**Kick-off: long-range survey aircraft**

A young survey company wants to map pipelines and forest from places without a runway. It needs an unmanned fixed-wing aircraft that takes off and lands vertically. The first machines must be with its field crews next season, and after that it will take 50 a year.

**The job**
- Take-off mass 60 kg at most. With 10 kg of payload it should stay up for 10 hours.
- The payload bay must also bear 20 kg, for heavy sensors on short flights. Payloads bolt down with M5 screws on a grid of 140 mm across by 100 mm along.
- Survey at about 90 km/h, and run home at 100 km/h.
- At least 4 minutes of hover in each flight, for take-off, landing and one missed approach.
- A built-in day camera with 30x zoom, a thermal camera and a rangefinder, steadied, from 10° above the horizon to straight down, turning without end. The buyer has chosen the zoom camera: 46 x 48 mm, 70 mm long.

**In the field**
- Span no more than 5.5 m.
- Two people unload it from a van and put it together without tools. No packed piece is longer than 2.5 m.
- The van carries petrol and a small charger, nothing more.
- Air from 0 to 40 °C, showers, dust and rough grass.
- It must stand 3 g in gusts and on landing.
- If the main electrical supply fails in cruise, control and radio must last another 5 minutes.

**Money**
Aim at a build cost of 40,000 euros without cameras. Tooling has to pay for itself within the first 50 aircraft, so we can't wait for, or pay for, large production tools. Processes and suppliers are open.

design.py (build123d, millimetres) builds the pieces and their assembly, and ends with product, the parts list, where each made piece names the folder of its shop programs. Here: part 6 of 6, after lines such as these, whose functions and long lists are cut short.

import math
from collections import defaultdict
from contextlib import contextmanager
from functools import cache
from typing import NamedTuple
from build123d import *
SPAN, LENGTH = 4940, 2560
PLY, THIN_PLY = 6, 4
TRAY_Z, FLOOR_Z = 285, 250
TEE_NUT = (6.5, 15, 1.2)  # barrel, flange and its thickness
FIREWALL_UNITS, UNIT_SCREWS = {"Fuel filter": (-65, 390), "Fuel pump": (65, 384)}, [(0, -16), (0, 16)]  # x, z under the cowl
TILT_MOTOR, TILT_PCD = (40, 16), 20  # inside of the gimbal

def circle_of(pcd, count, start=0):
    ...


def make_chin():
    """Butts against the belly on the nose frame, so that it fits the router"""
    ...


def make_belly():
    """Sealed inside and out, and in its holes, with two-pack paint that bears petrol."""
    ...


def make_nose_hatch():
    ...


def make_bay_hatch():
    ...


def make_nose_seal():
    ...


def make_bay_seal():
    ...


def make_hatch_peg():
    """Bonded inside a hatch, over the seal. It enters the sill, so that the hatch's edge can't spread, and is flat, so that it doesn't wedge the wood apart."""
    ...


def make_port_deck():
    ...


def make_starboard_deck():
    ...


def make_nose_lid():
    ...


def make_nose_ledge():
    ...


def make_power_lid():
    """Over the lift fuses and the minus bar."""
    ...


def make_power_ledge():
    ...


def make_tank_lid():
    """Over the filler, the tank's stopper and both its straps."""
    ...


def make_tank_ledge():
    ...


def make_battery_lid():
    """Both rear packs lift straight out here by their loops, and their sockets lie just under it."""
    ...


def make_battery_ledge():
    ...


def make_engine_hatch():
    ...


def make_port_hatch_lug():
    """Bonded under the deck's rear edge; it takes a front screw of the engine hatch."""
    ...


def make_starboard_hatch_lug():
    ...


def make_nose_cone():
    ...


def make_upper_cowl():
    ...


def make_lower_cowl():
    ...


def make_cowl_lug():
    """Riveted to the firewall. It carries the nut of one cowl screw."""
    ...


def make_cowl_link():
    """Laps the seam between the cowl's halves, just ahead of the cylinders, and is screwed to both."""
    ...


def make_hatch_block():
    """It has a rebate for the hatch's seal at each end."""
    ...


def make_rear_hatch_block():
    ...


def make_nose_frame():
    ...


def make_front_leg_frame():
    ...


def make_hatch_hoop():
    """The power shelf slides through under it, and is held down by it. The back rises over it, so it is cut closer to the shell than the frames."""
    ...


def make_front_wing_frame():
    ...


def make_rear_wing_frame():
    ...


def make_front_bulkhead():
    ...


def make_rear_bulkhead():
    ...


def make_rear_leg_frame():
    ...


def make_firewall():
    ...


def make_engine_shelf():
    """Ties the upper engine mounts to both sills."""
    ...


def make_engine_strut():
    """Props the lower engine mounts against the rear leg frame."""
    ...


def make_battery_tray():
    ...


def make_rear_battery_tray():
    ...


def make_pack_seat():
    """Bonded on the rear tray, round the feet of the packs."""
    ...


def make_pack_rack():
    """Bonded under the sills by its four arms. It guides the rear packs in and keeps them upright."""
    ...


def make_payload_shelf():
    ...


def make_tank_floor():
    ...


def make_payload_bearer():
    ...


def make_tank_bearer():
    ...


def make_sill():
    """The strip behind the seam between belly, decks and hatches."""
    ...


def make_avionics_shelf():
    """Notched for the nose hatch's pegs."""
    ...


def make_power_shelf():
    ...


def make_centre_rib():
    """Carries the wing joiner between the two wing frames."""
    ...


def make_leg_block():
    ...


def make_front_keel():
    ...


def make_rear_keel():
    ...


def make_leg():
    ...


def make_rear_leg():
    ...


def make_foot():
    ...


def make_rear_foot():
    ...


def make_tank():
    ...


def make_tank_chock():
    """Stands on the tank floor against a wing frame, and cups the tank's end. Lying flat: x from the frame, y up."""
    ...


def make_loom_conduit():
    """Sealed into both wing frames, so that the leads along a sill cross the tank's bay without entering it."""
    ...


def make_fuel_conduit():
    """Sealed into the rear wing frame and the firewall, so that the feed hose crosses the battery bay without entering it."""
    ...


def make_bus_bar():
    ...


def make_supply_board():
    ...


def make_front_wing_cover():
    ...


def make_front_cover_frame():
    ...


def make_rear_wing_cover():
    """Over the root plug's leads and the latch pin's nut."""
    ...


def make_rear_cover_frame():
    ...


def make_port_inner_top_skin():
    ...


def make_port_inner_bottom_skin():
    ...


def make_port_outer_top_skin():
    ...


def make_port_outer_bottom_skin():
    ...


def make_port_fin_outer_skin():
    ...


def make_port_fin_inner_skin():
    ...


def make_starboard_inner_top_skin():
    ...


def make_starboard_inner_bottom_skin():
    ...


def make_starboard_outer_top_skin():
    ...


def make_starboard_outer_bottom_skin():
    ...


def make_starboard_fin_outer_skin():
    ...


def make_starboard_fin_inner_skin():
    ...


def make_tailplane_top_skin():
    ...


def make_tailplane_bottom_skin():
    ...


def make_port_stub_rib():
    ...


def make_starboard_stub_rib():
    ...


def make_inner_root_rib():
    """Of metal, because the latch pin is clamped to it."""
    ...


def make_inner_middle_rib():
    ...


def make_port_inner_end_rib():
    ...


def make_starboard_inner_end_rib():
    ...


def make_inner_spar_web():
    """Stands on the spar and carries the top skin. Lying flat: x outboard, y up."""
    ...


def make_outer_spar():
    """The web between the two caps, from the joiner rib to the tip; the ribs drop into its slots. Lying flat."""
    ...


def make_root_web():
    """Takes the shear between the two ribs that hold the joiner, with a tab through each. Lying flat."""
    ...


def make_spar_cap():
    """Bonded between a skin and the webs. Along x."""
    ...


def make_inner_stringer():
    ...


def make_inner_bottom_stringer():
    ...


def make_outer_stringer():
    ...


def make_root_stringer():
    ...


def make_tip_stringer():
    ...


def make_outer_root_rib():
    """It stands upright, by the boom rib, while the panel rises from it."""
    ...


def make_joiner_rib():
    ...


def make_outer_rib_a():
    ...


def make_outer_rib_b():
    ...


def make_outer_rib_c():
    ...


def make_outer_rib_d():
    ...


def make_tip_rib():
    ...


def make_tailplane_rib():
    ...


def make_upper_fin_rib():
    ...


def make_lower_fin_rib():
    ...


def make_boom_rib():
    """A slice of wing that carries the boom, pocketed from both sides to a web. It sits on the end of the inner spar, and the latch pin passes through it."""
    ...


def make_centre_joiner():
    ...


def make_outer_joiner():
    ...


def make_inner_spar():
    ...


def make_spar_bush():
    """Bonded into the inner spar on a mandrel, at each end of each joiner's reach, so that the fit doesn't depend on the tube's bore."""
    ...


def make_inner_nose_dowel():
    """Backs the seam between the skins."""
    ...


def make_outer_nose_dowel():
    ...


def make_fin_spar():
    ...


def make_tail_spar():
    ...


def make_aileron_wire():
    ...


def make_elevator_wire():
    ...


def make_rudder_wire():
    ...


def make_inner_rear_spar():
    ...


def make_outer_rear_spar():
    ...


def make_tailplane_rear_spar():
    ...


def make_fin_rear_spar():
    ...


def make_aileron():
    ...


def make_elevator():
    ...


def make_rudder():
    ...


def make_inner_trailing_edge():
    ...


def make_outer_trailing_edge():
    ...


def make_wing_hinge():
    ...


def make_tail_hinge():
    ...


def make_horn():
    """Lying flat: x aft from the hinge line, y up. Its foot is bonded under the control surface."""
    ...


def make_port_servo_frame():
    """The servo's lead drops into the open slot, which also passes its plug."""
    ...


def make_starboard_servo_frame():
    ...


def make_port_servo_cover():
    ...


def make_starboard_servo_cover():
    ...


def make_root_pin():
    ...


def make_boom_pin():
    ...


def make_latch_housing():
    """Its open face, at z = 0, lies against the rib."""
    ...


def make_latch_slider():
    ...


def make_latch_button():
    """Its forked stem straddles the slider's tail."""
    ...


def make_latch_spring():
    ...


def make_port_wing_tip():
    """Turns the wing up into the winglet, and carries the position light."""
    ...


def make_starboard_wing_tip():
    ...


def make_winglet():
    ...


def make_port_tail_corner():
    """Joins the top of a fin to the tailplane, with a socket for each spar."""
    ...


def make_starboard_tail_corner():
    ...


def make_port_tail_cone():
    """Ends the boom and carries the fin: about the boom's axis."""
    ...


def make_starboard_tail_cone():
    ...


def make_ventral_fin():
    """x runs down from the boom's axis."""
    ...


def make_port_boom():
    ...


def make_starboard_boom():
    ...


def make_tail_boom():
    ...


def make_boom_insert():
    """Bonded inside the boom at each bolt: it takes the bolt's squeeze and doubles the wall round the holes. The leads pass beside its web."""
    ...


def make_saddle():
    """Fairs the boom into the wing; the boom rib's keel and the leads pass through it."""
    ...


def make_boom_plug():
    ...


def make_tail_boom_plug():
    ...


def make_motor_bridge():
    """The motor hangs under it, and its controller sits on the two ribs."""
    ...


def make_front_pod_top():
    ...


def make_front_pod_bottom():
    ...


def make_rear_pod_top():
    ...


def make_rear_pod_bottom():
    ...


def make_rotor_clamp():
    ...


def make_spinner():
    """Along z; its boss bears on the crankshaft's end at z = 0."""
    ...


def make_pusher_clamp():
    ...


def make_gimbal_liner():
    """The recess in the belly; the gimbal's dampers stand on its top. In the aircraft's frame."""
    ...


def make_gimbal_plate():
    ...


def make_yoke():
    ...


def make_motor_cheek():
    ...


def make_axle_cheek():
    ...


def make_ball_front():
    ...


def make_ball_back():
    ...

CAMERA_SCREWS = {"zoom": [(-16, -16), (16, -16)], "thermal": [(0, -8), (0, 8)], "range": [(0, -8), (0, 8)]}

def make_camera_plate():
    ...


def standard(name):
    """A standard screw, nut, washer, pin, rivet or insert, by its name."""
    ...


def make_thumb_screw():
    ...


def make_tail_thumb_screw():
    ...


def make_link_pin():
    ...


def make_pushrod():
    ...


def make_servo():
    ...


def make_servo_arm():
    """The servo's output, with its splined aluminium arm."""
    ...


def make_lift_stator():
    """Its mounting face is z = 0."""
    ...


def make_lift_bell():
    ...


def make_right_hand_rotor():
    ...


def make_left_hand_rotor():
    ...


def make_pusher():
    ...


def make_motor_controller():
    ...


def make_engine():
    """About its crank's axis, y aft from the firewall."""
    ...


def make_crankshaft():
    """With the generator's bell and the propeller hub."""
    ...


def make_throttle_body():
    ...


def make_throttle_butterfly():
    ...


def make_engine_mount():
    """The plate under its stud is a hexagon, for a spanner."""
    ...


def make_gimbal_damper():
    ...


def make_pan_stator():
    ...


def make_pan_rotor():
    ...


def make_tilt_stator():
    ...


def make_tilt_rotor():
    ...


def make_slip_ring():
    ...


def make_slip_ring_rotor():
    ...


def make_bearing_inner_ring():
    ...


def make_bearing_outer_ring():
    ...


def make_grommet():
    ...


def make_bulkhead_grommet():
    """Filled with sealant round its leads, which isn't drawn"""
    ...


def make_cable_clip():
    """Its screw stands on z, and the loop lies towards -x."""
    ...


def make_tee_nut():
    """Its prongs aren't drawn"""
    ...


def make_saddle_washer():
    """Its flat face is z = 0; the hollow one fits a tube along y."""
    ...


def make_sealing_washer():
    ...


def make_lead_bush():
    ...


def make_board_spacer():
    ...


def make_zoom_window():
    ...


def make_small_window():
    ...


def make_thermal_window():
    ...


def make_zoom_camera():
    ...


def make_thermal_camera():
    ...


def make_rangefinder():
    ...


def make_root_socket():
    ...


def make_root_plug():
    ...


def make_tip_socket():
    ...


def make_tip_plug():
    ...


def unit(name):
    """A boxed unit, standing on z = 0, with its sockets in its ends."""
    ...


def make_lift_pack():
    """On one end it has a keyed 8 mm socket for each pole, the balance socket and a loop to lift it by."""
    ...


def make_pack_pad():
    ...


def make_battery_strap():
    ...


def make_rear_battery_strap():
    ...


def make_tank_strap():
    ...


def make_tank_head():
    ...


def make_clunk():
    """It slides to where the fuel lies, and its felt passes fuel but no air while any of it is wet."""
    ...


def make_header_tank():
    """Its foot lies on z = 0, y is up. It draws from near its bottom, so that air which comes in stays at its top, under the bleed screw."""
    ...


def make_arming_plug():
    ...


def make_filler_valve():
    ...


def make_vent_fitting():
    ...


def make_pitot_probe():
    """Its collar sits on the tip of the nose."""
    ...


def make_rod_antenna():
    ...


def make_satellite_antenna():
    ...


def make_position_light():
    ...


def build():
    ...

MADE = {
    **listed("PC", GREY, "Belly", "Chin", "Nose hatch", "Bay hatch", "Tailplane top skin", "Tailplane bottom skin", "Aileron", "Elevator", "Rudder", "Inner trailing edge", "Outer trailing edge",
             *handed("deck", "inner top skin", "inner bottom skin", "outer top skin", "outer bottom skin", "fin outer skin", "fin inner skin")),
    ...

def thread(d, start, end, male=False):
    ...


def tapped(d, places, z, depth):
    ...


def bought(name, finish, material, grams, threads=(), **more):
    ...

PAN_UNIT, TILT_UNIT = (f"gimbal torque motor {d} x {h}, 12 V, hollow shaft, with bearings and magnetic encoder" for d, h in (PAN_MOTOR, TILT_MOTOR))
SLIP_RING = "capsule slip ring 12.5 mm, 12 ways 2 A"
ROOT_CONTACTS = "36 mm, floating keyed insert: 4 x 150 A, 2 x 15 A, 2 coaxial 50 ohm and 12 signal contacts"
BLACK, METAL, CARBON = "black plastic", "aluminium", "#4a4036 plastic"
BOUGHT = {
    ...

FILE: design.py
    "Tilt stator": bought(TILT_UNIT, "black paint", METAL, 35, tapped(2.5, circle_of(TILT_PCD, 3), TILT_MOTOR[1], -6)),
    "Tilt rotor": bought(TILT_UNIT, "black paint", METAL, 25, tapped(2.5, circle_of(TILT_PCD, 3), 0, 6)),
    "Slip ring": bought(SLIP_RING, BLACK, "PBT-GF30", 9),
    "Slip ring rotor": bought(SLIP_RING, BLACK, "PBT-GF30", 3),
    "Bearing inner ring": {"bought": "BEARING 6804"},
    "Bearing outer ring": {"bought": "BEARING 6804"},
    "Gimbal damper": bought("rubber mount 12 x 15, two M3 sockets", "black rubber", "rubber NR", 3, [thread(3, (0, 0, 0), (0, 0, 6)), thread(3, (0, 0, 15), (0, 0, 9))]),
    "Zoom window": bought("coated optical window 50 x 2", "#15171c plastic", "glass", 10),
    "Small window": bought("coated optical window 38 x 2", "#15171c plastic", "glass", 8),
    "Thermal window": bought("germanium window 38 x 2, hard-coated for 8 to 14 um", "#15171c plastic", "germanium", 12),
    "Zoom camera": bought("block camera 1080p, 30x zoom, 12 V 4 W", BLACK, METAL, 230, tapped(3, CAMERA_SCREWS["zoom"], 0, 6)),
    "Thermal camera": bought("thermal camera core 640 x 512, 5 V 1.5 W", BLACK, METAL, 80, tapped(3, CAMERA_SCREWS["thermal"], 0, 6)),
    "Rangefinder": bought("laser rangefinder module 3 km, 5 V 2 W", BLACK, METAL, 60, tapped(3, CAMERA_SCREWS["range"], 0, 6)),
    "Gimbal controller": bought("two-axis gimbal controller with inertial sensor, 12 V, with 5 V outlets", "green plastic", "FR4", 15),
    "Autopilot": bought("autopilot with two inertial units, compass and recorder, 5 V 4 W", "orange plastic", METAL, 110),
    "Radio": bought("data and video radio 100 km, 12 V 12 W", "black paint", METAL, 120),
    "Satellite receiver": bought("RTK satellite receiver for two antennas, 5 V 2 W", "black paint", METAL, 60),
    "Airspeed sensor": bought("differential pressure airspeed sensor, 5 V", BLACK, "ABS", 10),
    "Height radar": bought("radar altimeter 24 GHz, 5 V 2 W", BLACK, "ABS", 70),
    "Servo regulator": bought("switching regulator to 8 V 20 A, with two inlets of 18 to 60 V, each with its fuse and diode", "blue paint", METAL, 85),
    "Backup battery": bought("lithium battery 6S 22.2 V 1.3 Ah with protection, 15 A fuse, thermistor and balance socket", "blue plastic", "lithium polymer", 210),
    "Power module": bought("power module 60 V 600 A: a solid-state switch with pre-charge and current sensor for each of two strings, a lift switch, "
                           "and ahead of it three system outlets fused 10, 10 and 15 A", "black paint", METAL, 170, tapped(3, UNIT_SCREWS, 0, 6)),
    "Fuse block": bought("covered fuse block 58 V, one inlet and four fuses of 125 A", BLACK, "PA6-GF30", 260, tapped(3, UNIT_SCREWS, 0, 6)),
    "Engine control unit": bought("engine control unit with ignition driver and remote cut, 12 V", "black paint", METAL, 150),
    "Generator regulator": bought("starter-generator controller 500 W, 50 V out, with propeller parking", METAL, METAL, 110),
    "Fuel pump": bought("self-priming fuel pump 12 V 10 W, 3 bar, with regulator and fixing lug", METAL, METAL, 110),
    "Fuel filter": bought("pressure fuel filter for 4 mm hose, stainless mesh, with fixing lug", METAL, METAL, 25),
    "Tank head": bought("expanding tank stopper 40 mm with a spigot for the clunk's hose, vent with roll-over valve, and level probe", BLACK, "rubber NBR", 60),
    "Clunk": bought("felt clunk for 4 mm petrol hose, with brass weight", "brass", "brass", 20),
    "Header tank": bought("air-trap header tank 0.25 l for petrol, with felt pick-up, bleed screw and foot", "white plastic", "HDPE", 70),
    "Vent fitting": bought("fuel vent bulkhead nipple for 4 mm hose, with stand-off tube", METAL, METAL, 3),
    "Filler valve": bought("dry-break fuel valve with expanding seal for a 20 mm tank hole", METAL, METAL, 30),
    "Arming plug": bought("arming plug and panel socket 20 mm, a switch of three poles, 60 V 15 A", BLACK, "PA6", 20),
    "Lift pack": bought("lithium battery pack 6S 22.2 V 14 Ah 25C with protection, 300 A fuse, thermistor, balance socket and lifting loop", "blue plastic", "lithium polymer", 1750),
    "Battery strap": bought("hook-and-loop strap 25 mm", "black fabric", "webbing", 14, flexible=True),
    "Rear battery strap": bought("hook-and-loop strap 25 x 750", "black fabric", "webbing", 18, flexible=True),
    "Tank strap": bought("hook-and-loop strap 25 mm, long", "black fabric", "webbing", 20, flexible=True),
    "Grommet": bought("push-in rubber grommet for a 16 hole in 2 plate", "black rubber", "rubber FKM", 1),
    "Bulkhead grommet": bought("push-in rubber grommet for a 26 hole in 6 plate", "black rubber", "rubber FKM", 3),
    "Cable clip": bought("nylon P-clip 22 x 10", BLACK, "PA6", 1.5),
    "Tee nut": bought("pronged tee nut M5 x 4", "zinc steel", "steel", 2, [thread(5, (0, 0, THIN_PLY), (0, 0, -TEE_NUT[2]))]),
    "Saddle washer": bought("saddle washer M6 x 16 for a 50 tube", METAL, METAL, 1.2),
    "Pack pad": bought("self-adhesive closed-cell EPDM foam pad 180 x 70 x 2", "black rubber", "foam", 3),
    "Nose seal": bought("self-adhesive closed-cell EPDM foam strip 4 x 4, 0.9 m", "black rubber", "foam", 2),
    "Bay seal": bought("self-adhesive closed-cell EPDM foam strip 4 x 4, 1.8 m", "black rubber", "foam", 4),
    "Sealing washer": bought("rubber washer 4 x 11 x 2", "light grey rubber", "rubber EPDM", 0.2),
    "Lead bush": bought("nylon cable bush 20 x 22 x 8", "white plastic", "PA6", 1),
    "Board spacer": bought("nylon spacer 3.2 x 6 x 5", "white plastic", "PA6", 0.2),
    "Root socket": bought(f"potted blind-mate socket {ROOT_CONTACTS}", BLACK, "PBT-GF30", 60),
    "Root plug": bought(f"blind-mate plug {ROOT_CONTACTS}", BLACK, "PBT-GF30", 60),
    "Tip socket": bought("blind-mate socket 14 mm, floating keyed insert, 8 x 5 A", BLACK, "PBT-GF30", 6),
    "Tip plug": bought("blind-mate plug 14 mm, floating keyed insert, 8 x 5 A", BLACK, "PBT-GF30", 7),
    "Pitot probe": bought("pitot-static probe 6 x 96", "stainless steel", "stainless steel", 10),
    "Rod antenna": bought("rod antenna 86 mm with a 6.4 spigot for bonding", "light grey plastic", "ABS", 15),
    "Satellite antenna": bought("helical satellite antenna with M6 stud", BLACK, "ABS", 20, [thread(6, (0, 0, 0), (0, 0, -8), True)]),
    "Port light": bought("position light, red LED module 8 V 1 W", "red plastic", "PC", 5),
    "Starboard light": bought("position light, green LED module 8 V 1 W", "green plastic", "PC", 5),
}

ROTORS = {f"{hand} {station} rotor": side * turn for hand, side in (("port", 1), ("starboard", -1)) for station, turn in (("front", -1), ("rear", 1))}


def flying(rotors, pusher, roll=0, pitch=0, yaw=0, **more):
    move = {name: 360 * rotors * turn for name, turn in ROTORS.items()}
    for hand, side in (("port", 1), ("starboard", -1)):
        move |= {f"{hand} inner aileron servo": roll, f"{hand} outer aileron servo": roll, f"{hand} elevator servo": side * pitch, f"{hand} rudder servo": yaw}
    return {**move, "pusher": 360 * pusher, **more}


def copies(places, piece):
    return [place * piece for place in places]


if __name__ == "__main__":
    layout = build()
    at = layout.at
    assembly = Compound(children=[
        *copies(at["Belly"], make_belly()),  # Belly
        *copies(at["Chin"], make_chin()),  # Chin
        *copies(at["Gimbal liner"], make_gimbal_liner()),  # Gimbal liner
        *copies(at["Height radar"], unit("Height radar")),  # Height radar
        *copies(at["Vent fitting"], make_vent_fitting()),  # Vent fitting
        *copies(at["Nose frame"], make_nose_frame()),  # Nose frame
        *copies(at["Battery tray"], make_battery_tray()),  # Battery tray
        *copies(at["Front leg frame"], make_front_leg_frame()),  # Front leg frame
        *copies(at["Payload shelf"], make_payload_shelf()),  # Payload shelf
        *copies(at["Tee nut"], make_tee_nut()),  # Tee nut
        *copies(at["Payload bearer"], make_payload_bearer()),  # Payload bearer
        *copies(at["Front wing frame"], make_front_wing_frame()),  # Front wing frame
        *copies(at["Front bulkhead"], make_front_bulkhead()),  # Front bulkhead
        *copies(at["Bulkhead grommet"], make_bulkhead_grommet()),  # Bulkhead grommet
        *copies(at["Tank floor"], make_tank_floor()),  # Tank floor
        *copies(at["Tank bearer"], make_tank_bearer()),  # Tank bearer
        *copies(at["Tank"], make_tank()),  # Tank
        *copies(at["Tank chock"], make_tank_chock()),  # Tank chock
        *copies(at["Clunk"], make_clunk()),  # Clunk
        *copies(at["Header tank"], make_header_tank()),  # Header tank
        *copies(at["Loom conduit"], make_loom_conduit()),  # Loom conduit
        *copies(at["Fuel conduit"], make_fuel_conduit()),  # Fuel conduit
        *copies(at["Tank head"], make_tank_head()),  # Tank head
        *copies(at["Filler valve"], make_filler_valve()),  # Filler valve
        *copies(at["Tank strap"], make_tank_strap()),  # Tank strap
        *copies(at["Centre rib"], make_centre_rib()),  # Centre rib
        *copies(at["Rear wing frame"], make_rear_wing_frame()),  # Rear wing frame
        *copies(at["Rear bulkhead"], make_rear_bulkhead()),  # Rear bulkhead
        *copies(at["Rear battery tray"], make_rear_battery_tray()),  # Rear battery tray
        *copies(at["Pack seat"], make_pack_seat()),  # Pack seat
        *copies(at["Pack rack"], make_pack_rack()),  # Pack rack
        *copies(at["Rear leg frame"], make_rear_leg_frame()),  # Rear leg frame
        *copies(at["Centre joiner"], make_centre_joiner()),  # Centre joiner
        *copies(at["Sill"], make_sill()),  # Sill
        *copies(at["Cable clip"], make_cable_clip()),  # Cable clip
        *copies(at["Tapping screw 2.9x9.5"], standard("TAPPING 2.9x9.5")),  # Tapping screw 2.9x9.5
        *copies(at["Leg block"], make_leg_block()),  # Leg block
        *copies(at["Cap screw M5x12"], standard("ISO4762 M5x12")),  # Cap screw M5x12
        *copies(at["Front keel"], make_front_keel()),  # Front keel
        *copies(at["Rear keel"], make_rear_keel()),  # Rear keel
        *copies(at["Hatch hoop"], make_hatch_hoop()),  # Hatch hoop
        *copies(at["Engine shelf"], make_engine_shelf()),  # Engine shelf
        *copies(at["Washer M3"], standard("ISO7089 M3")),  # Washer M3
        *copies(at["Cap screw M3x16"], standard("ISO4762 M3x16")),  # Cap screw M3x16
        *copies(at["Lock nut M3"], standard("ISO10511 M3")),  # Lock nut M3
        *copies(at["Engine strut"], make_engine_strut()),  # Engine strut
        *copies(at["Firewall"], make_firewall()),  # Firewall
        *copies(at["Clinch nut M3"], standard("CLINCH M3")),  # Clinch nut M3
        *copies(at["Clinch nut M6"], standard("CLINCH M6")),  # Clinch nut M6
        *copies(at["Cowl lug"], make_cowl_lug()),  # Cowl lug
        *copies(at["Rivet 3x3.5"], standard("RIVET 3x3.5")),  # Rivet 3x3.5
        *copies(at["Grommet"], make_grommet()),  # Grommet
        *copies(at["Fuel filter"], unit("Fuel filter")),  # Fuel filter
        *copies(at["Cap screw M3x8"], standard("ISO4762 M3x8")),  # Cap screw M3x8
        *copies(at["Fuel pump"], unit("Fuel pump")),  # Fuel pump
        *copies(at["Tapping screw 2.9x13"], standard("TAPPING 2.9x13")),  # Tapping screw 2.9x13
        *copies(at["Engine mount"], make_engine_mount()),  # Engine mount
        *copies(at["Cap screw M6x12"], standard("ISO4762 M6x12")),  # Cap screw M6x12
        *copies(at["Engine control unit"], unit("Engine control unit")),  # Engine control unit
        *copies(at["Generator regulator"], unit("Generator regulator")),  # Generator regulator
        *copies(at["Hatch block"], make_hatch_block()),  # Hatch block
        *copies(at["Insert M4x8"], standard("INSERT M4x8")),  # Insert M4x8
        *copies(at["Rear hatch block"], make_rear_hatch_block()),  # Rear hatch block
        *copies(at["Leg"], make_leg()),  # Leg
        *copies(at["Button screw M6x16"], standard("ISO7380 M6x16")),  # Button screw M6x16
        *copies(at["Foot"], make_foot()),  # Foot
        *copies(at["Rear leg"], make_rear_leg()),  # Rear leg
        *copies(at["Button screw M6x20"], standard("ISO7380 M6x20")),  # Button screw M6x20
        *copies(at["Rear foot"], make_rear_foot()),  # Rear foot
        *copies(at["Port deck"], make_port_deck()),  # Port deck
        *copies(at["Port hatch lug"], make_port_hatch_lug()),  # Port hatch lug
        *copies(at["Port stub rib"], make_port_stub_rib()),  # Port stub rib
        *copies(at["Latch housing"], make_latch_housing()),  # Latch housing
        *copies(at["Latch slider"], make_latch_slider()),  # Latch slider
        *copies(at["Latch spring"], make_latch_spring()),  # Latch spring
        *copies(at["Countersunk screw M3x16"], standard("ISO10642 M3x16")),  # Countersunk screw M3x16
        *copies(at["Root socket"], make_root_socket()),  # Root socket
        *copies(at["Power ledge"], make_power_ledge()),  # Power ledge
        *copies(at["Tank ledge"], make_tank_ledge()),  # Tank ledge
        *copies(at["Battery ledge"], make_battery_ledge()),  # Battery ledge
        *copies(at["Starboard deck"], make_starboard_deck()),  # Starboard deck
        *copies(at["Starboard hatch lug"], make_starboard_hatch_lug()),  # Starboard hatch lug
        *copies(at["Starboard stub rib"], make_starboard_stub_rib()),  # Starboard stub rib
        *copies(at["Arming plug"], make_arming_plug()),  # Arming plug
        *copies(at["Power shelf"], make_power_shelf()),  # Power shelf
        *copies(at["Servo regulator"], unit("Servo regulator")),  # Servo regulator
        *copies(at["Backup battery"], unit("Backup battery")),  # Backup battery
        *copies(at["Power module"], unit("Power module")),  # Power module
        *copies(at["Fuse block"], unit("Fuse block")),  # Fuse block
        *copies(at["Bus bar"], make_bus_bar()),  # Bus bar
        *copies(at["Stud M5x16"], standard("STUD M5x16")),  # Stud M5x16
        *copies(at["Cap screw M3x12"], standard("ISO4762 M3x12")),  # Cap screw M3x12
        *copies(at["Board spacer"], make_board_spacer()),  # Board spacer
        *copies(at["Supply board"], make_supply_board()),  # Supply board
        *copies(at["Lock nut M5"], standard("ISO10511 M5")),  # Lock nut M5
        *copies(at["Lift pack"], make_lift_pack()),  # Lift pack
        *copies(at["Pack pad"], make_pack_pad()),  # Pack pad
        *copies(at["Battery strap"], make_battery_strap()),  # Battery strap
        *copies(at["Rear battery strap"], make_rear_battery_strap()),  # Rear battery strap
        *copies(at["Power lid"], make_power_lid()),  # Power lid
        *copies(at["Sealing washer"], make_sealing_washer()),  # Sealing washer
        *copies(at["Thumb screw"], make_thumb_screw()),  # Thumb screw
        *copies(at["Tank lid"], make_tank_lid()),  # Tank lid
        *copies(at["Battery lid"], make_battery_lid()),  # Battery lid
        *copies(at["Gimbal damper"], make_gimbal_damper()),  # Gimbal damper
        *copies(at["Button screw M3x8"], standard("ISO7380 M3x8")),  # Button screw M3x8
        *copies(at["Yoke"], make_yoke()),  # Yoke
        *copies(at["Pan stator"], make_pan_stator()),  # Pan stator
        *copies(at["Pan rotor"], make_pan_rotor()),  # Pan rotor
        *copies(at["Button screw M3x10"], standard("ISO7380 M3x10")),  # Button screw M3x10
        *copies(at["Ball front"], make_ball_front()),  # Ball front
        *copies(at["Tilt stator"], make_tilt_stator()),  # Tilt stator
        *copies(at["Tilt rotor"], make_tilt_rotor()),  # Tilt rotor
        *copies(at["Cap screw M2.5x8"], standard("ISO4762 M2.5x8")),  # Cap screw M2.5x8
        *copies(at["Bearing inner ring"], make_bearing_inner_ring()),  # Bearing inner ring
        *copies(at["Bearing outer ring"], make_bearing_outer_ring()),  # Bearing outer ring
        *copies(at["Zoom window"], make_zoom_window()),  # Zoom window
        *copies(at["Thermal window"], make_thermal_window()),  # Thermal window
        *copies(at["Small window"], make_small_window()),  # Small window
        *copies(at["Camera plate"], make_camera_plate()),  # Camera plate
        *copies(at["Zoom camera"], make_zoom_camera()),  # Zoom camera
        *copies(at["Button screw M3x6"], standard("ISO7380 M3x6")),  # Button screw M3x6
        *copies(at["Thermal camera"], make_thermal_camera()),  # Thermal camera
        *copies(at["Rangefinder"], make_rangefinder()),  # Rangefinder
        *copies(at["Gimbal controller"], unit("Gimbal controller")),  # Gimbal controller
        *copies(at["Ball back"], make_ball_back()),  # Ball back
        *copies(at["Motor cheek"], make_motor_cheek()),  # Motor cheek
        *copies(at["Tapping screw 2.2x9.5"], standard("TAPPING 2.2x9.5")),  # Tapping screw 2.2x9.5
        *copies(at["Axle cheek"], make_axle_cheek()),  # Axle cheek
        *copies(at["Gimbal plate"], make_gimbal_plate()),  # Gimbal plate
        *copies(at["Slip ring"], make_slip_ring()),  # Slip ring
        *copies(at["Slip ring rotor"], make_slip_ring_rotor()),  # Slip ring rotor
        *copies(at["Nose cone"], make_nose_cone()),  # Nose cone
        *copies(at["Pitot probe"], make_pitot_probe()),  # Pitot probe
        *copies(at["Avionics shelf"], make_avionics_shelf()),  # Avionics shelf
        *copies(at["Airspeed sensor"], unit("Airspeed sensor")),  # Airspeed sensor
        *copies(at["Autopilot"], unit("Autopilot")),  # Autopilot
        *copies(at["Radio"], unit("Radio")),  # Radio
        *copies(at["Satellite receiver"], unit("Satellite receiver")),  # Satellite receiver
        *copies(at["Nose hatch"], make_nose_hatch()),  # Nose hatch
        *copies(at["Nose seal"], make_nose_seal()),  # Nose seal
        *copies(at["Hatch peg"], make_hatch_peg()),  # Hatch peg
        *copies(at["Nose ledge"], make_nose_ledge()),  # Nose ledge
        *copies(at["Nose lid"], make_nose_lid()),  # Nose lid
        *copies(at["Bay hatch"], make_bay_hatch()),  # Bay hatch
        *copies(at["Bay seal"], make_bay_seal()),  # Bay seal
        *copies(at["Engine"], make_engine()),  # Engine
        *copies(at["Crankshaft"], make_crankshaft()),  # Crankshaft
        *copies(at["Throttle body"], make_throttle_body()),  # Throttle body
        *copies(at["Throttle butterfly"], make_throttle_butterfly()),  # Throttle butterfly
        *copies(at["Cap screw M4x12"], standard("ISO4762 M4x12")),  # Cap screw M4x12
        *copies(at["Lower cowl"], make_lower_cowl()),  # Lower cowl
        *copies(at["Cowl link"], make_cowl_link()),  # Cowl link
        *copies(at["Upper cowl"], make_upper_cowl()),  # Upper cowl
        *copies(at["Engine hatch"], make_engine_hatch()),  # Engine hatch
        *copies(at["Inner spar"], make_inner_spar()),  # Inner spar
        *copies(at["Spar bush"], make_spar_bush()),  # Spar bush
        *copies(at["Inner root rib"], make_inner_root_rib()),  # Inner root rib
        *copies(at["Inner middle rib"], make_inner_middle_rib()),  # Inner middle rib
        *copies(at["Port inner end rib"], make_port_inner_end_rib()),  # Port inner end rib
        *copies(at["Root pin"], make_root_pin()),  # Root pin
        *copies(at["Washer M8"], standard("ISO7089 M8")),  # Washer M8
        *copies(at["Lock nut M8"], standard("ISO10511 M8")),  # Lock nut M8
        *copies(at["Root plug"], make_root_plug()),  # Root plug
        *copies(at["Tip socket"], make_tip_socket()),  # Tip socket
        *copies(at["Inner spar web"], make_inner_spar_web()),  # Inner spar web
        *copies(at["Inner stringer"], make_inner_stringer()),  # Inner stringer
        *copies(at["Inner bottom stringer"], make_inner_bottom_stringer()),  # Inner bottom stringer
        *copies(at["Inner nose dowel"], make_inner_nose_dowel()),  # Inner nose dowel
        *copies(at["Inner rear spar"], make_inner_rear_spar()),  # Inner rear spar
        *copies(at["Port inner bottom skin"], make_port_inner_bottom_skin()),  # Port inner bottom skin
        *copies(at["Port inner top skin"], make_port_inner_top_skin()),  # Port inner top skin
        *copies(at["Front cover frame"], make_front_cover_frame()),  # Front cover frame
        *copies(at["Rear cover frame"], make_rear_cover_frame()),  # Rear cover frame
        *copies(at["Front wing cover"], make_front_wing_cover()),  # Front wing cover
        *copies(at["Tapping screw 2.2x6.5"], standard("TAPPING 2.2x6.5")),  # Tapping screw 2.2x6.5
        *copies(at["Rear wing cover"], make_rear_wing_cover()),  # Rear wing cover
        *copies(at["Inner trailing edge"], make_inner_trailing_edge()),  # Inner trailing edge
        *copies(at["Boom rib"], make_boom_rib()),  # Boom rib
        *copies(at["Latch button"], make_latch_button()),  # Latch button
        *copies(at["Starboard inner end rib"], make_starboard_inner_end_rib()),  # Starboard inner end rib
        *copies(at["Starboard inner bottom skin"], make_starboard_inner_bottom_skin()),  # Starboard inner bottom skin
        *copies(at["Starboard inner top skin"], make_starboard_inner_top_skin()),  # Starboard inner top skin
        *copies(at["Tail spar"], make_tail_spar()),  # Tail spar
        *copies(at["Tailplane rib"], make_tailplane_rib()),  # Tailplane rib
        *copies(at["Tailplane rear spar"], make_tailplane_rear_spar()),  # Tailplane rear spar
        *copies(at["Port servo frame"], make_port_servo_frame()),  # Port servo frame
        *copies(at["Starboard servo frame"], make_starboard_servo_frame()),  # Starboard servo frame
        *copies(at["Tailplane bottom skin"], make_tailplane_bottom_skin()),  # Tailplane bottom skin
        *copies(at["Tailplane top skin"], make_tailplane_top_skin()),  # Tailplane top skin
        *copies(at["Tail hinge"], make_tail_hinge()),  # Tail hinge
        *copies(at["Elevator"], make_elevator()),  # Elevator
        *copies(at["Horn"], make_horn()),  # Horn
        *copies(at["Insert M2.5x4"], standard("INSERT M2.5x4")),  # Insert M2.5x4
        *copies(at["Elevator wire"], make_elevator_wire()),  # Elevator wire
        *copies(at["Servo"], make_servo()),  # Servo
        *copies(at["Servo arm"], make_servo_arm()),  # Servo arm
        *copies(at["Pushrod"], make_pushrod()),  # Pushrod
        *copies(at["Link pin"], make_link_pin()),  # Link pin
        *copies(at["Port servo cover"], make_port_servo_cover()),  # Port servo cover
        *copies(at["Tapping screw 2.2x13"], standard("TAPPING 2.2x13")),  # Tapping screw 2.2x13
        *copies(at["Starboard servo cover"], make_starboard_servo_cover()),  # Starboard servo cover
        *copies(at["Port boom"], make_port_boom()),  # Port boom
        *copies(at["Boom insert"], make_boom_insert()),  # Boom insert
        *copies(at["Boom plug"], make_boom_plug()),  # Boom plug
        *copies(at["Tapping screw 2.9x6.5"], standard("TAPPING 2.9x6.5")),  # Tapping screw 2.9x6.5
        *copies(at["Dowel 3x10"], standard("ISO2338 3x10")),  # Dowel 3x10
        *copies(at["Saddle washer"], make_saddle_washer()),  # Saddle washer
        *copies(at["Saddle"], make_saddle()),  # Saddle
        *copies(at["Lead bush"], make_lead_bush()),  # Lead bush
        *copies(at["Rod antenna"], make_rod_antenna()),  # Rod antenna
        *copies(at["Motor bridge"], make_motor_bridge()),  # Motor bridge
        *copies(at["Lift stator"], make_lift_stator()),  # Lift stator
        *copies(at["Lift bell"], make_lift_bell()),  # Lift bell
        *copies(at["Motor controller"], make_motor_controller()),  # Motor controller
        *copies(at["Front pod bottom"], make_front_pod_bottom()),  # Front pod bottom
        *copies(at["Front pod top"], make_front_pod_top()),  # Front pod top
        *copies(at["Tapping screw 2.9x16"], standard("TAPPING 2.9x16")),  # Tapping screw 2.9x16
        *copies(at["Port tail cone"], make_port_tail_cone()),  # Port tail cone
        *copies(at["Ventral fin"], make_ventral_fin()),  # Ventral fin
        *copies(at["Fin spar"], make_fin_spar()),  # Fin spar
        *copies(at["Lower fin rib"], make_lower_fin_rib()),  # Lower fin rib
        *copies(at["Upper fin rib"], make_upper_fin_rib()),  # Upper fin rib
        *copies(at["Fin rear spar"], make_fin_rear_spar()),  # Fin rear spar
        *copies(at["Rudder"], make_rudder()),  # Rudder
        *copies(at["Rudder wire"], make_rudder_wire()),  # Rudder wire
        *copies(at["Port tail corner"], make_port_tail_corner()),  # Port tail corner
        *copies(at["Port fin inner skin"], make_port_fin_inner_skin()),  # Port fin inner skin
        *copies(at["Port fin outer skin"], make_port_fin_outer_skin()),  # Port fin outer skin
        *copies(at["Tail boom"], make_tail_boom()),  # Tail boom
        *copies(at["Tail boom plug"], make_tail_boom_plug()),  # Tail boom plug
        *copies(at["Rear pod bottom"], make_rear_pod_bottom()),  # Rear pod bottom
        *copies(at["Rear pod top"], make_rear_pod_top()),  # Rear pod top
        *copies(at["Tail thumb screw"], make_tail_thumb_screw()),  # Tail thumb screw
        *copies(at["Starboard boom"], make_starboard_boom()),  # Starboard boom
        *copies(at["Starboard tail cone"], make_starboard_tail_cone()),  # Starboard tail cone
        *copies(at["Starboard tail corner"], make_starboard_tail_corner()),  # Starboard tail corner
        *copies(at["Starboard fin inner skin"], make_starboard_fin_inner_skin()),  # Starboard fin inner skin
        *copies(at["Starboard fin outer skin"], make_starboard_fin_outer_skin()),  # Starboard fin outer skin
        *copies(at["Button screw M6x70"], standard("ISO7380 M6x70")),  # Button screw M6x70
        *copies(at["Joiner rib"], make_joiner_rib()),  # Joiner rib
        *copies(at["Outer spar"], make_outer_spar()),  # Outer spar
        *copies(at["Root web"], make_root_web()),  # Root web
        *copies(at["Outer root rib"], make_outer_root_rib()),  # Outer root rib
        *copies(at["Outer rib A"], make_outer_rib_a()),  # Outer rib A
        *copies(at["Outer rib B"], make_outer_rib_b()),  # Outer rib B
        *copies(at["Outer rib C"], make_outer_rib_c()),  # Outer rib C
        *copies(at["Outer rib D"], make_outer_rib_d()),  # Outer rib D
        *copies(at["Tip rib"], make_tip_rib()),  # Tip rib
        *copies(at["Spar cap"], make_spar_cap()),  # Spar cap
        *copies(at["Outer joiner"], make_outer_joiner()),  # Outer joiner
        *copies(at["Boom pin"], make_boom_pin()),  # Boom pin
        *copies(at["Tip plug"], make_tip_plug()),  # Tip plug
        *copies(at["Outer stringer"], make_outer_stringer()),  # Outer stringer
        *copies(at["Root stringer"], make_root_stringer()),  # Root stringer
        *copies(at["Tip stringer"], make_tip_stringer()),  # Tip stringer
        *copies(at["Outer nose dowel"], make_outer_nose_dowel()),  # Outer nose dowel
        *copies(at["Outer rear spar"], make_outer_rear_spar()),  # Outer rear spar
        *copies(at["Port outer bottom skin"], make_port_outer_bottom_skin()),  # Port outer bottom skin
        *copies(at["Outer trailing edge"], make_outer_trailing_edge()),  # Outer trailing edge
        *copies(at["Wing hinge"], make_wing_hinge()),  # Wing hinge
        *copies(at["Aileron"], make_aileron()),  # Aileron
        *copies(at["Aileron wire"], make_aileron_wire()),  # Aileron wire
        *copies(at["Port wing tip"], make_port_wing_tip()),  # Port wing tip
        *copies(at["Port outer top skin"], make_port_outer_top_skin()),  # Port outer top skin
        *copies(at["Winglet"], make_winglet()),  # Winglet
        *copies(at["Port light"], make_position_light()),  # Port light
        *copies(at["Satellite antenna"], make_satellite_antenna()),  # Satellite antenna
        *copies(at["Left hand rotor"], make_left_hand_rotor()),  # Left hand rotor
        *copies(at["Rotor clamp"], make_rotor_clamp()),  # Rotor clamp
        *copies(at["Cap screw M4x25"], standard("ISO4762 M4x25")),  # Cap screw M4x25
        *copies(at["Right hand rotor"], make_right_hand_rotor()),  # Right hand rotor
        *copies(at["Starboard outer bottom skin"], make_starboard_outer_bottom_skin()),  # Starboard outer bottom skin
        *copies(at["Starboard wing tip"], make_starboard_wing_tip()),  # Starboard wing tip
        *copies(at["Starboard outer top skin"], make_starboard_outer_top_skin()),  # Starboard outer top skin
        *copies(at["Starboard light"], make_position_light()),  # Starboard light
        *copies(at["Pusher"], make_pusher()),  # Pusher
        *copies(at["Pusher clamp"], make_pusher_clamp()),  # Pusher clamp
        *copies(at["Cap screw M5x35"], standard("ISO4762 M5x35")),  # Cap screw M5x35
        *copies(at["Spinner"], make_spinner()),  # Spinner
        *copies(at["Cap screw M5x20"], standard("ISO4762 M5x20")),  # Cap screw M5x20
    ])
    product = {
        "name": "Hybrid VTOL survey drone, 4.94 m span",
        "yearly": 50,
        "pieces": {**MADE, **BOUGHT, **{name: {"bought": standard_name} for name, standard_name in layout.screws.items()}},
        "bodies": dict(layout.bodies),
        "joins": layout.joins,
        "joints": layout.joints,
        "stops": layout.stops,
        "loops": layout.loops,
        "springs": layout.springs,
        "drives": layout.drives,  # the pusher's is a petrol engine, whose pistons aren't drawn

        # 44 V, 245 A in hover, 470 A peak: two strings of two packs, 1.24 kWh, each with its 300 A fuse and 16 mm2 leads > power module (a switch for each string, lift switch)
        #   > 35 mm2 > fuse block. The returns meet on the minus bar.
        #   Each lift motor: its own 125 A fuse, 8 mm2 pair, two 150 A contacts of the root plug and 120 A controller; command and parking sensor on a signal lead.
        #   At 60 kg a rotor hovers at 3300 rpm, 6.5 N m and 147 N; at its peak of 10 N m it pulls 225 N.
        #   Ahead of the lift switch, fused where they leave the power module: supply board 10 A, servo regulator 10 A, and the starter-generator's regulator 15 A.
        # 22 V, backup battery with its 15 A fuse: through a diode each into the supply board and the servo regulator, so that engine, servos, radio and autopilot
        #   run on without the packs, for 10 minutes.
        #   The arming plug is the stop: its three poles turn on the power module, the ignition and the backup battery.
        # 8 V 20 A, servo regulator: eight control servos (2.5 A each at stall) and two position lights, through 15 A contacts of the root plugs and the tip plugs; the autopilot commands them.
        # 12 V 3 A, supply board, engine plug: engine control unit, which drives ignition, injector, throttle servo and fuel pump, and reads crank and level sensors.
        #   It commands the starter-generator's controller on a signal lead, and that reads the generator's Hall sensors on another.
        #   An upright pusher blade is 32 off the ground, so the engine is started and stopped aloft, above 3 m by the height radar, and run on the ground only on a stand.
        #   For lift-off and landing the controller turns the pusher level, where the pistons stand at bottom centre, and holds it there; the ventral fins then touch first, at 20 degrees.
        # 12 V 3 A, supply board, payload plug: radio, and from it the slip ring, gimbal controller, pan and tilt motors with their encoders, and cameras.
        # 5 V 3 A, supply board, avionics plug: autopilot, and from it receiver, airspeed sensor, height radar and the power module's sensors.
        # Radio and satellite antennas: one coaxial lead each, through the root plugs' coaxial contacts and the booms.
        # Fuel, 4.5 litres an hour at most and 1.4 in cruise: filler in the tank > felt clunk > header tank > pump > filter > injector, in 4 mm hose; the tank breathes through the belly.
        #   The header tank traps air and bridges 3 minutes at full power; it is bled when the tank is filled.
        #   Both tanks have their own drained bay, walled off from belly to deck. Only the leads to the wing roots, which the lift switch and the arming plug cut, and the level probe's enter it.
        #   The feed hose leaves it in a sealed conduit; pump and filter stand behind the firewall, in the cooling air.
        "cables": layout.cables,
        "order": layout.order,
        # It flies. It balances at 39 % of the mean chord empty, 16 % with 10 kg in the middle of the payload shelf and 16 % with 13.5 kg on its rear four nuts; it is neutral near 50 %.
        "balances": True,
        "tools": [{"on": "Payload shelf-1", "at": [0, 800, FLOOR_Z + THIN_PLY], "payload_kg": 20}],
        "carries": [{"on": ["Payload shelf-1"], "newtons": 200}],
        "show": [
            {"move": flying(3, 0, tilt=40), "seconds": 1.5, "steady": True},
            {"move": flying(6, 3, pitch=15, throttle=70, tilt=60, pan=-60), "seconds": 1.5, "steady": True},
            {"move": flying(6, 6, roll=20, pitch=-20, yaw=25, throttle=50, tilt=90, pan=90), "seconds": 1.2, "steady": True},
            {"move": flying(6, 9, roll=-20, pitch=20, yaw=-25, throttle=50, tilt=30, pan=180), "seconds": 1.2, "steady": True},
            {"move": flying(8, 10, throttle=0, tilt=0, pan=360), "seconds": 1.2, "steady": True},
            {"move": flying(11, 10, throttle=0, tilt=0, pan=360), "seconds": 1.5, "steady": True}],
        "spec": {"size": [SPAN, LENGTH, 900], "grams": 46500, "volts": 44},
    }
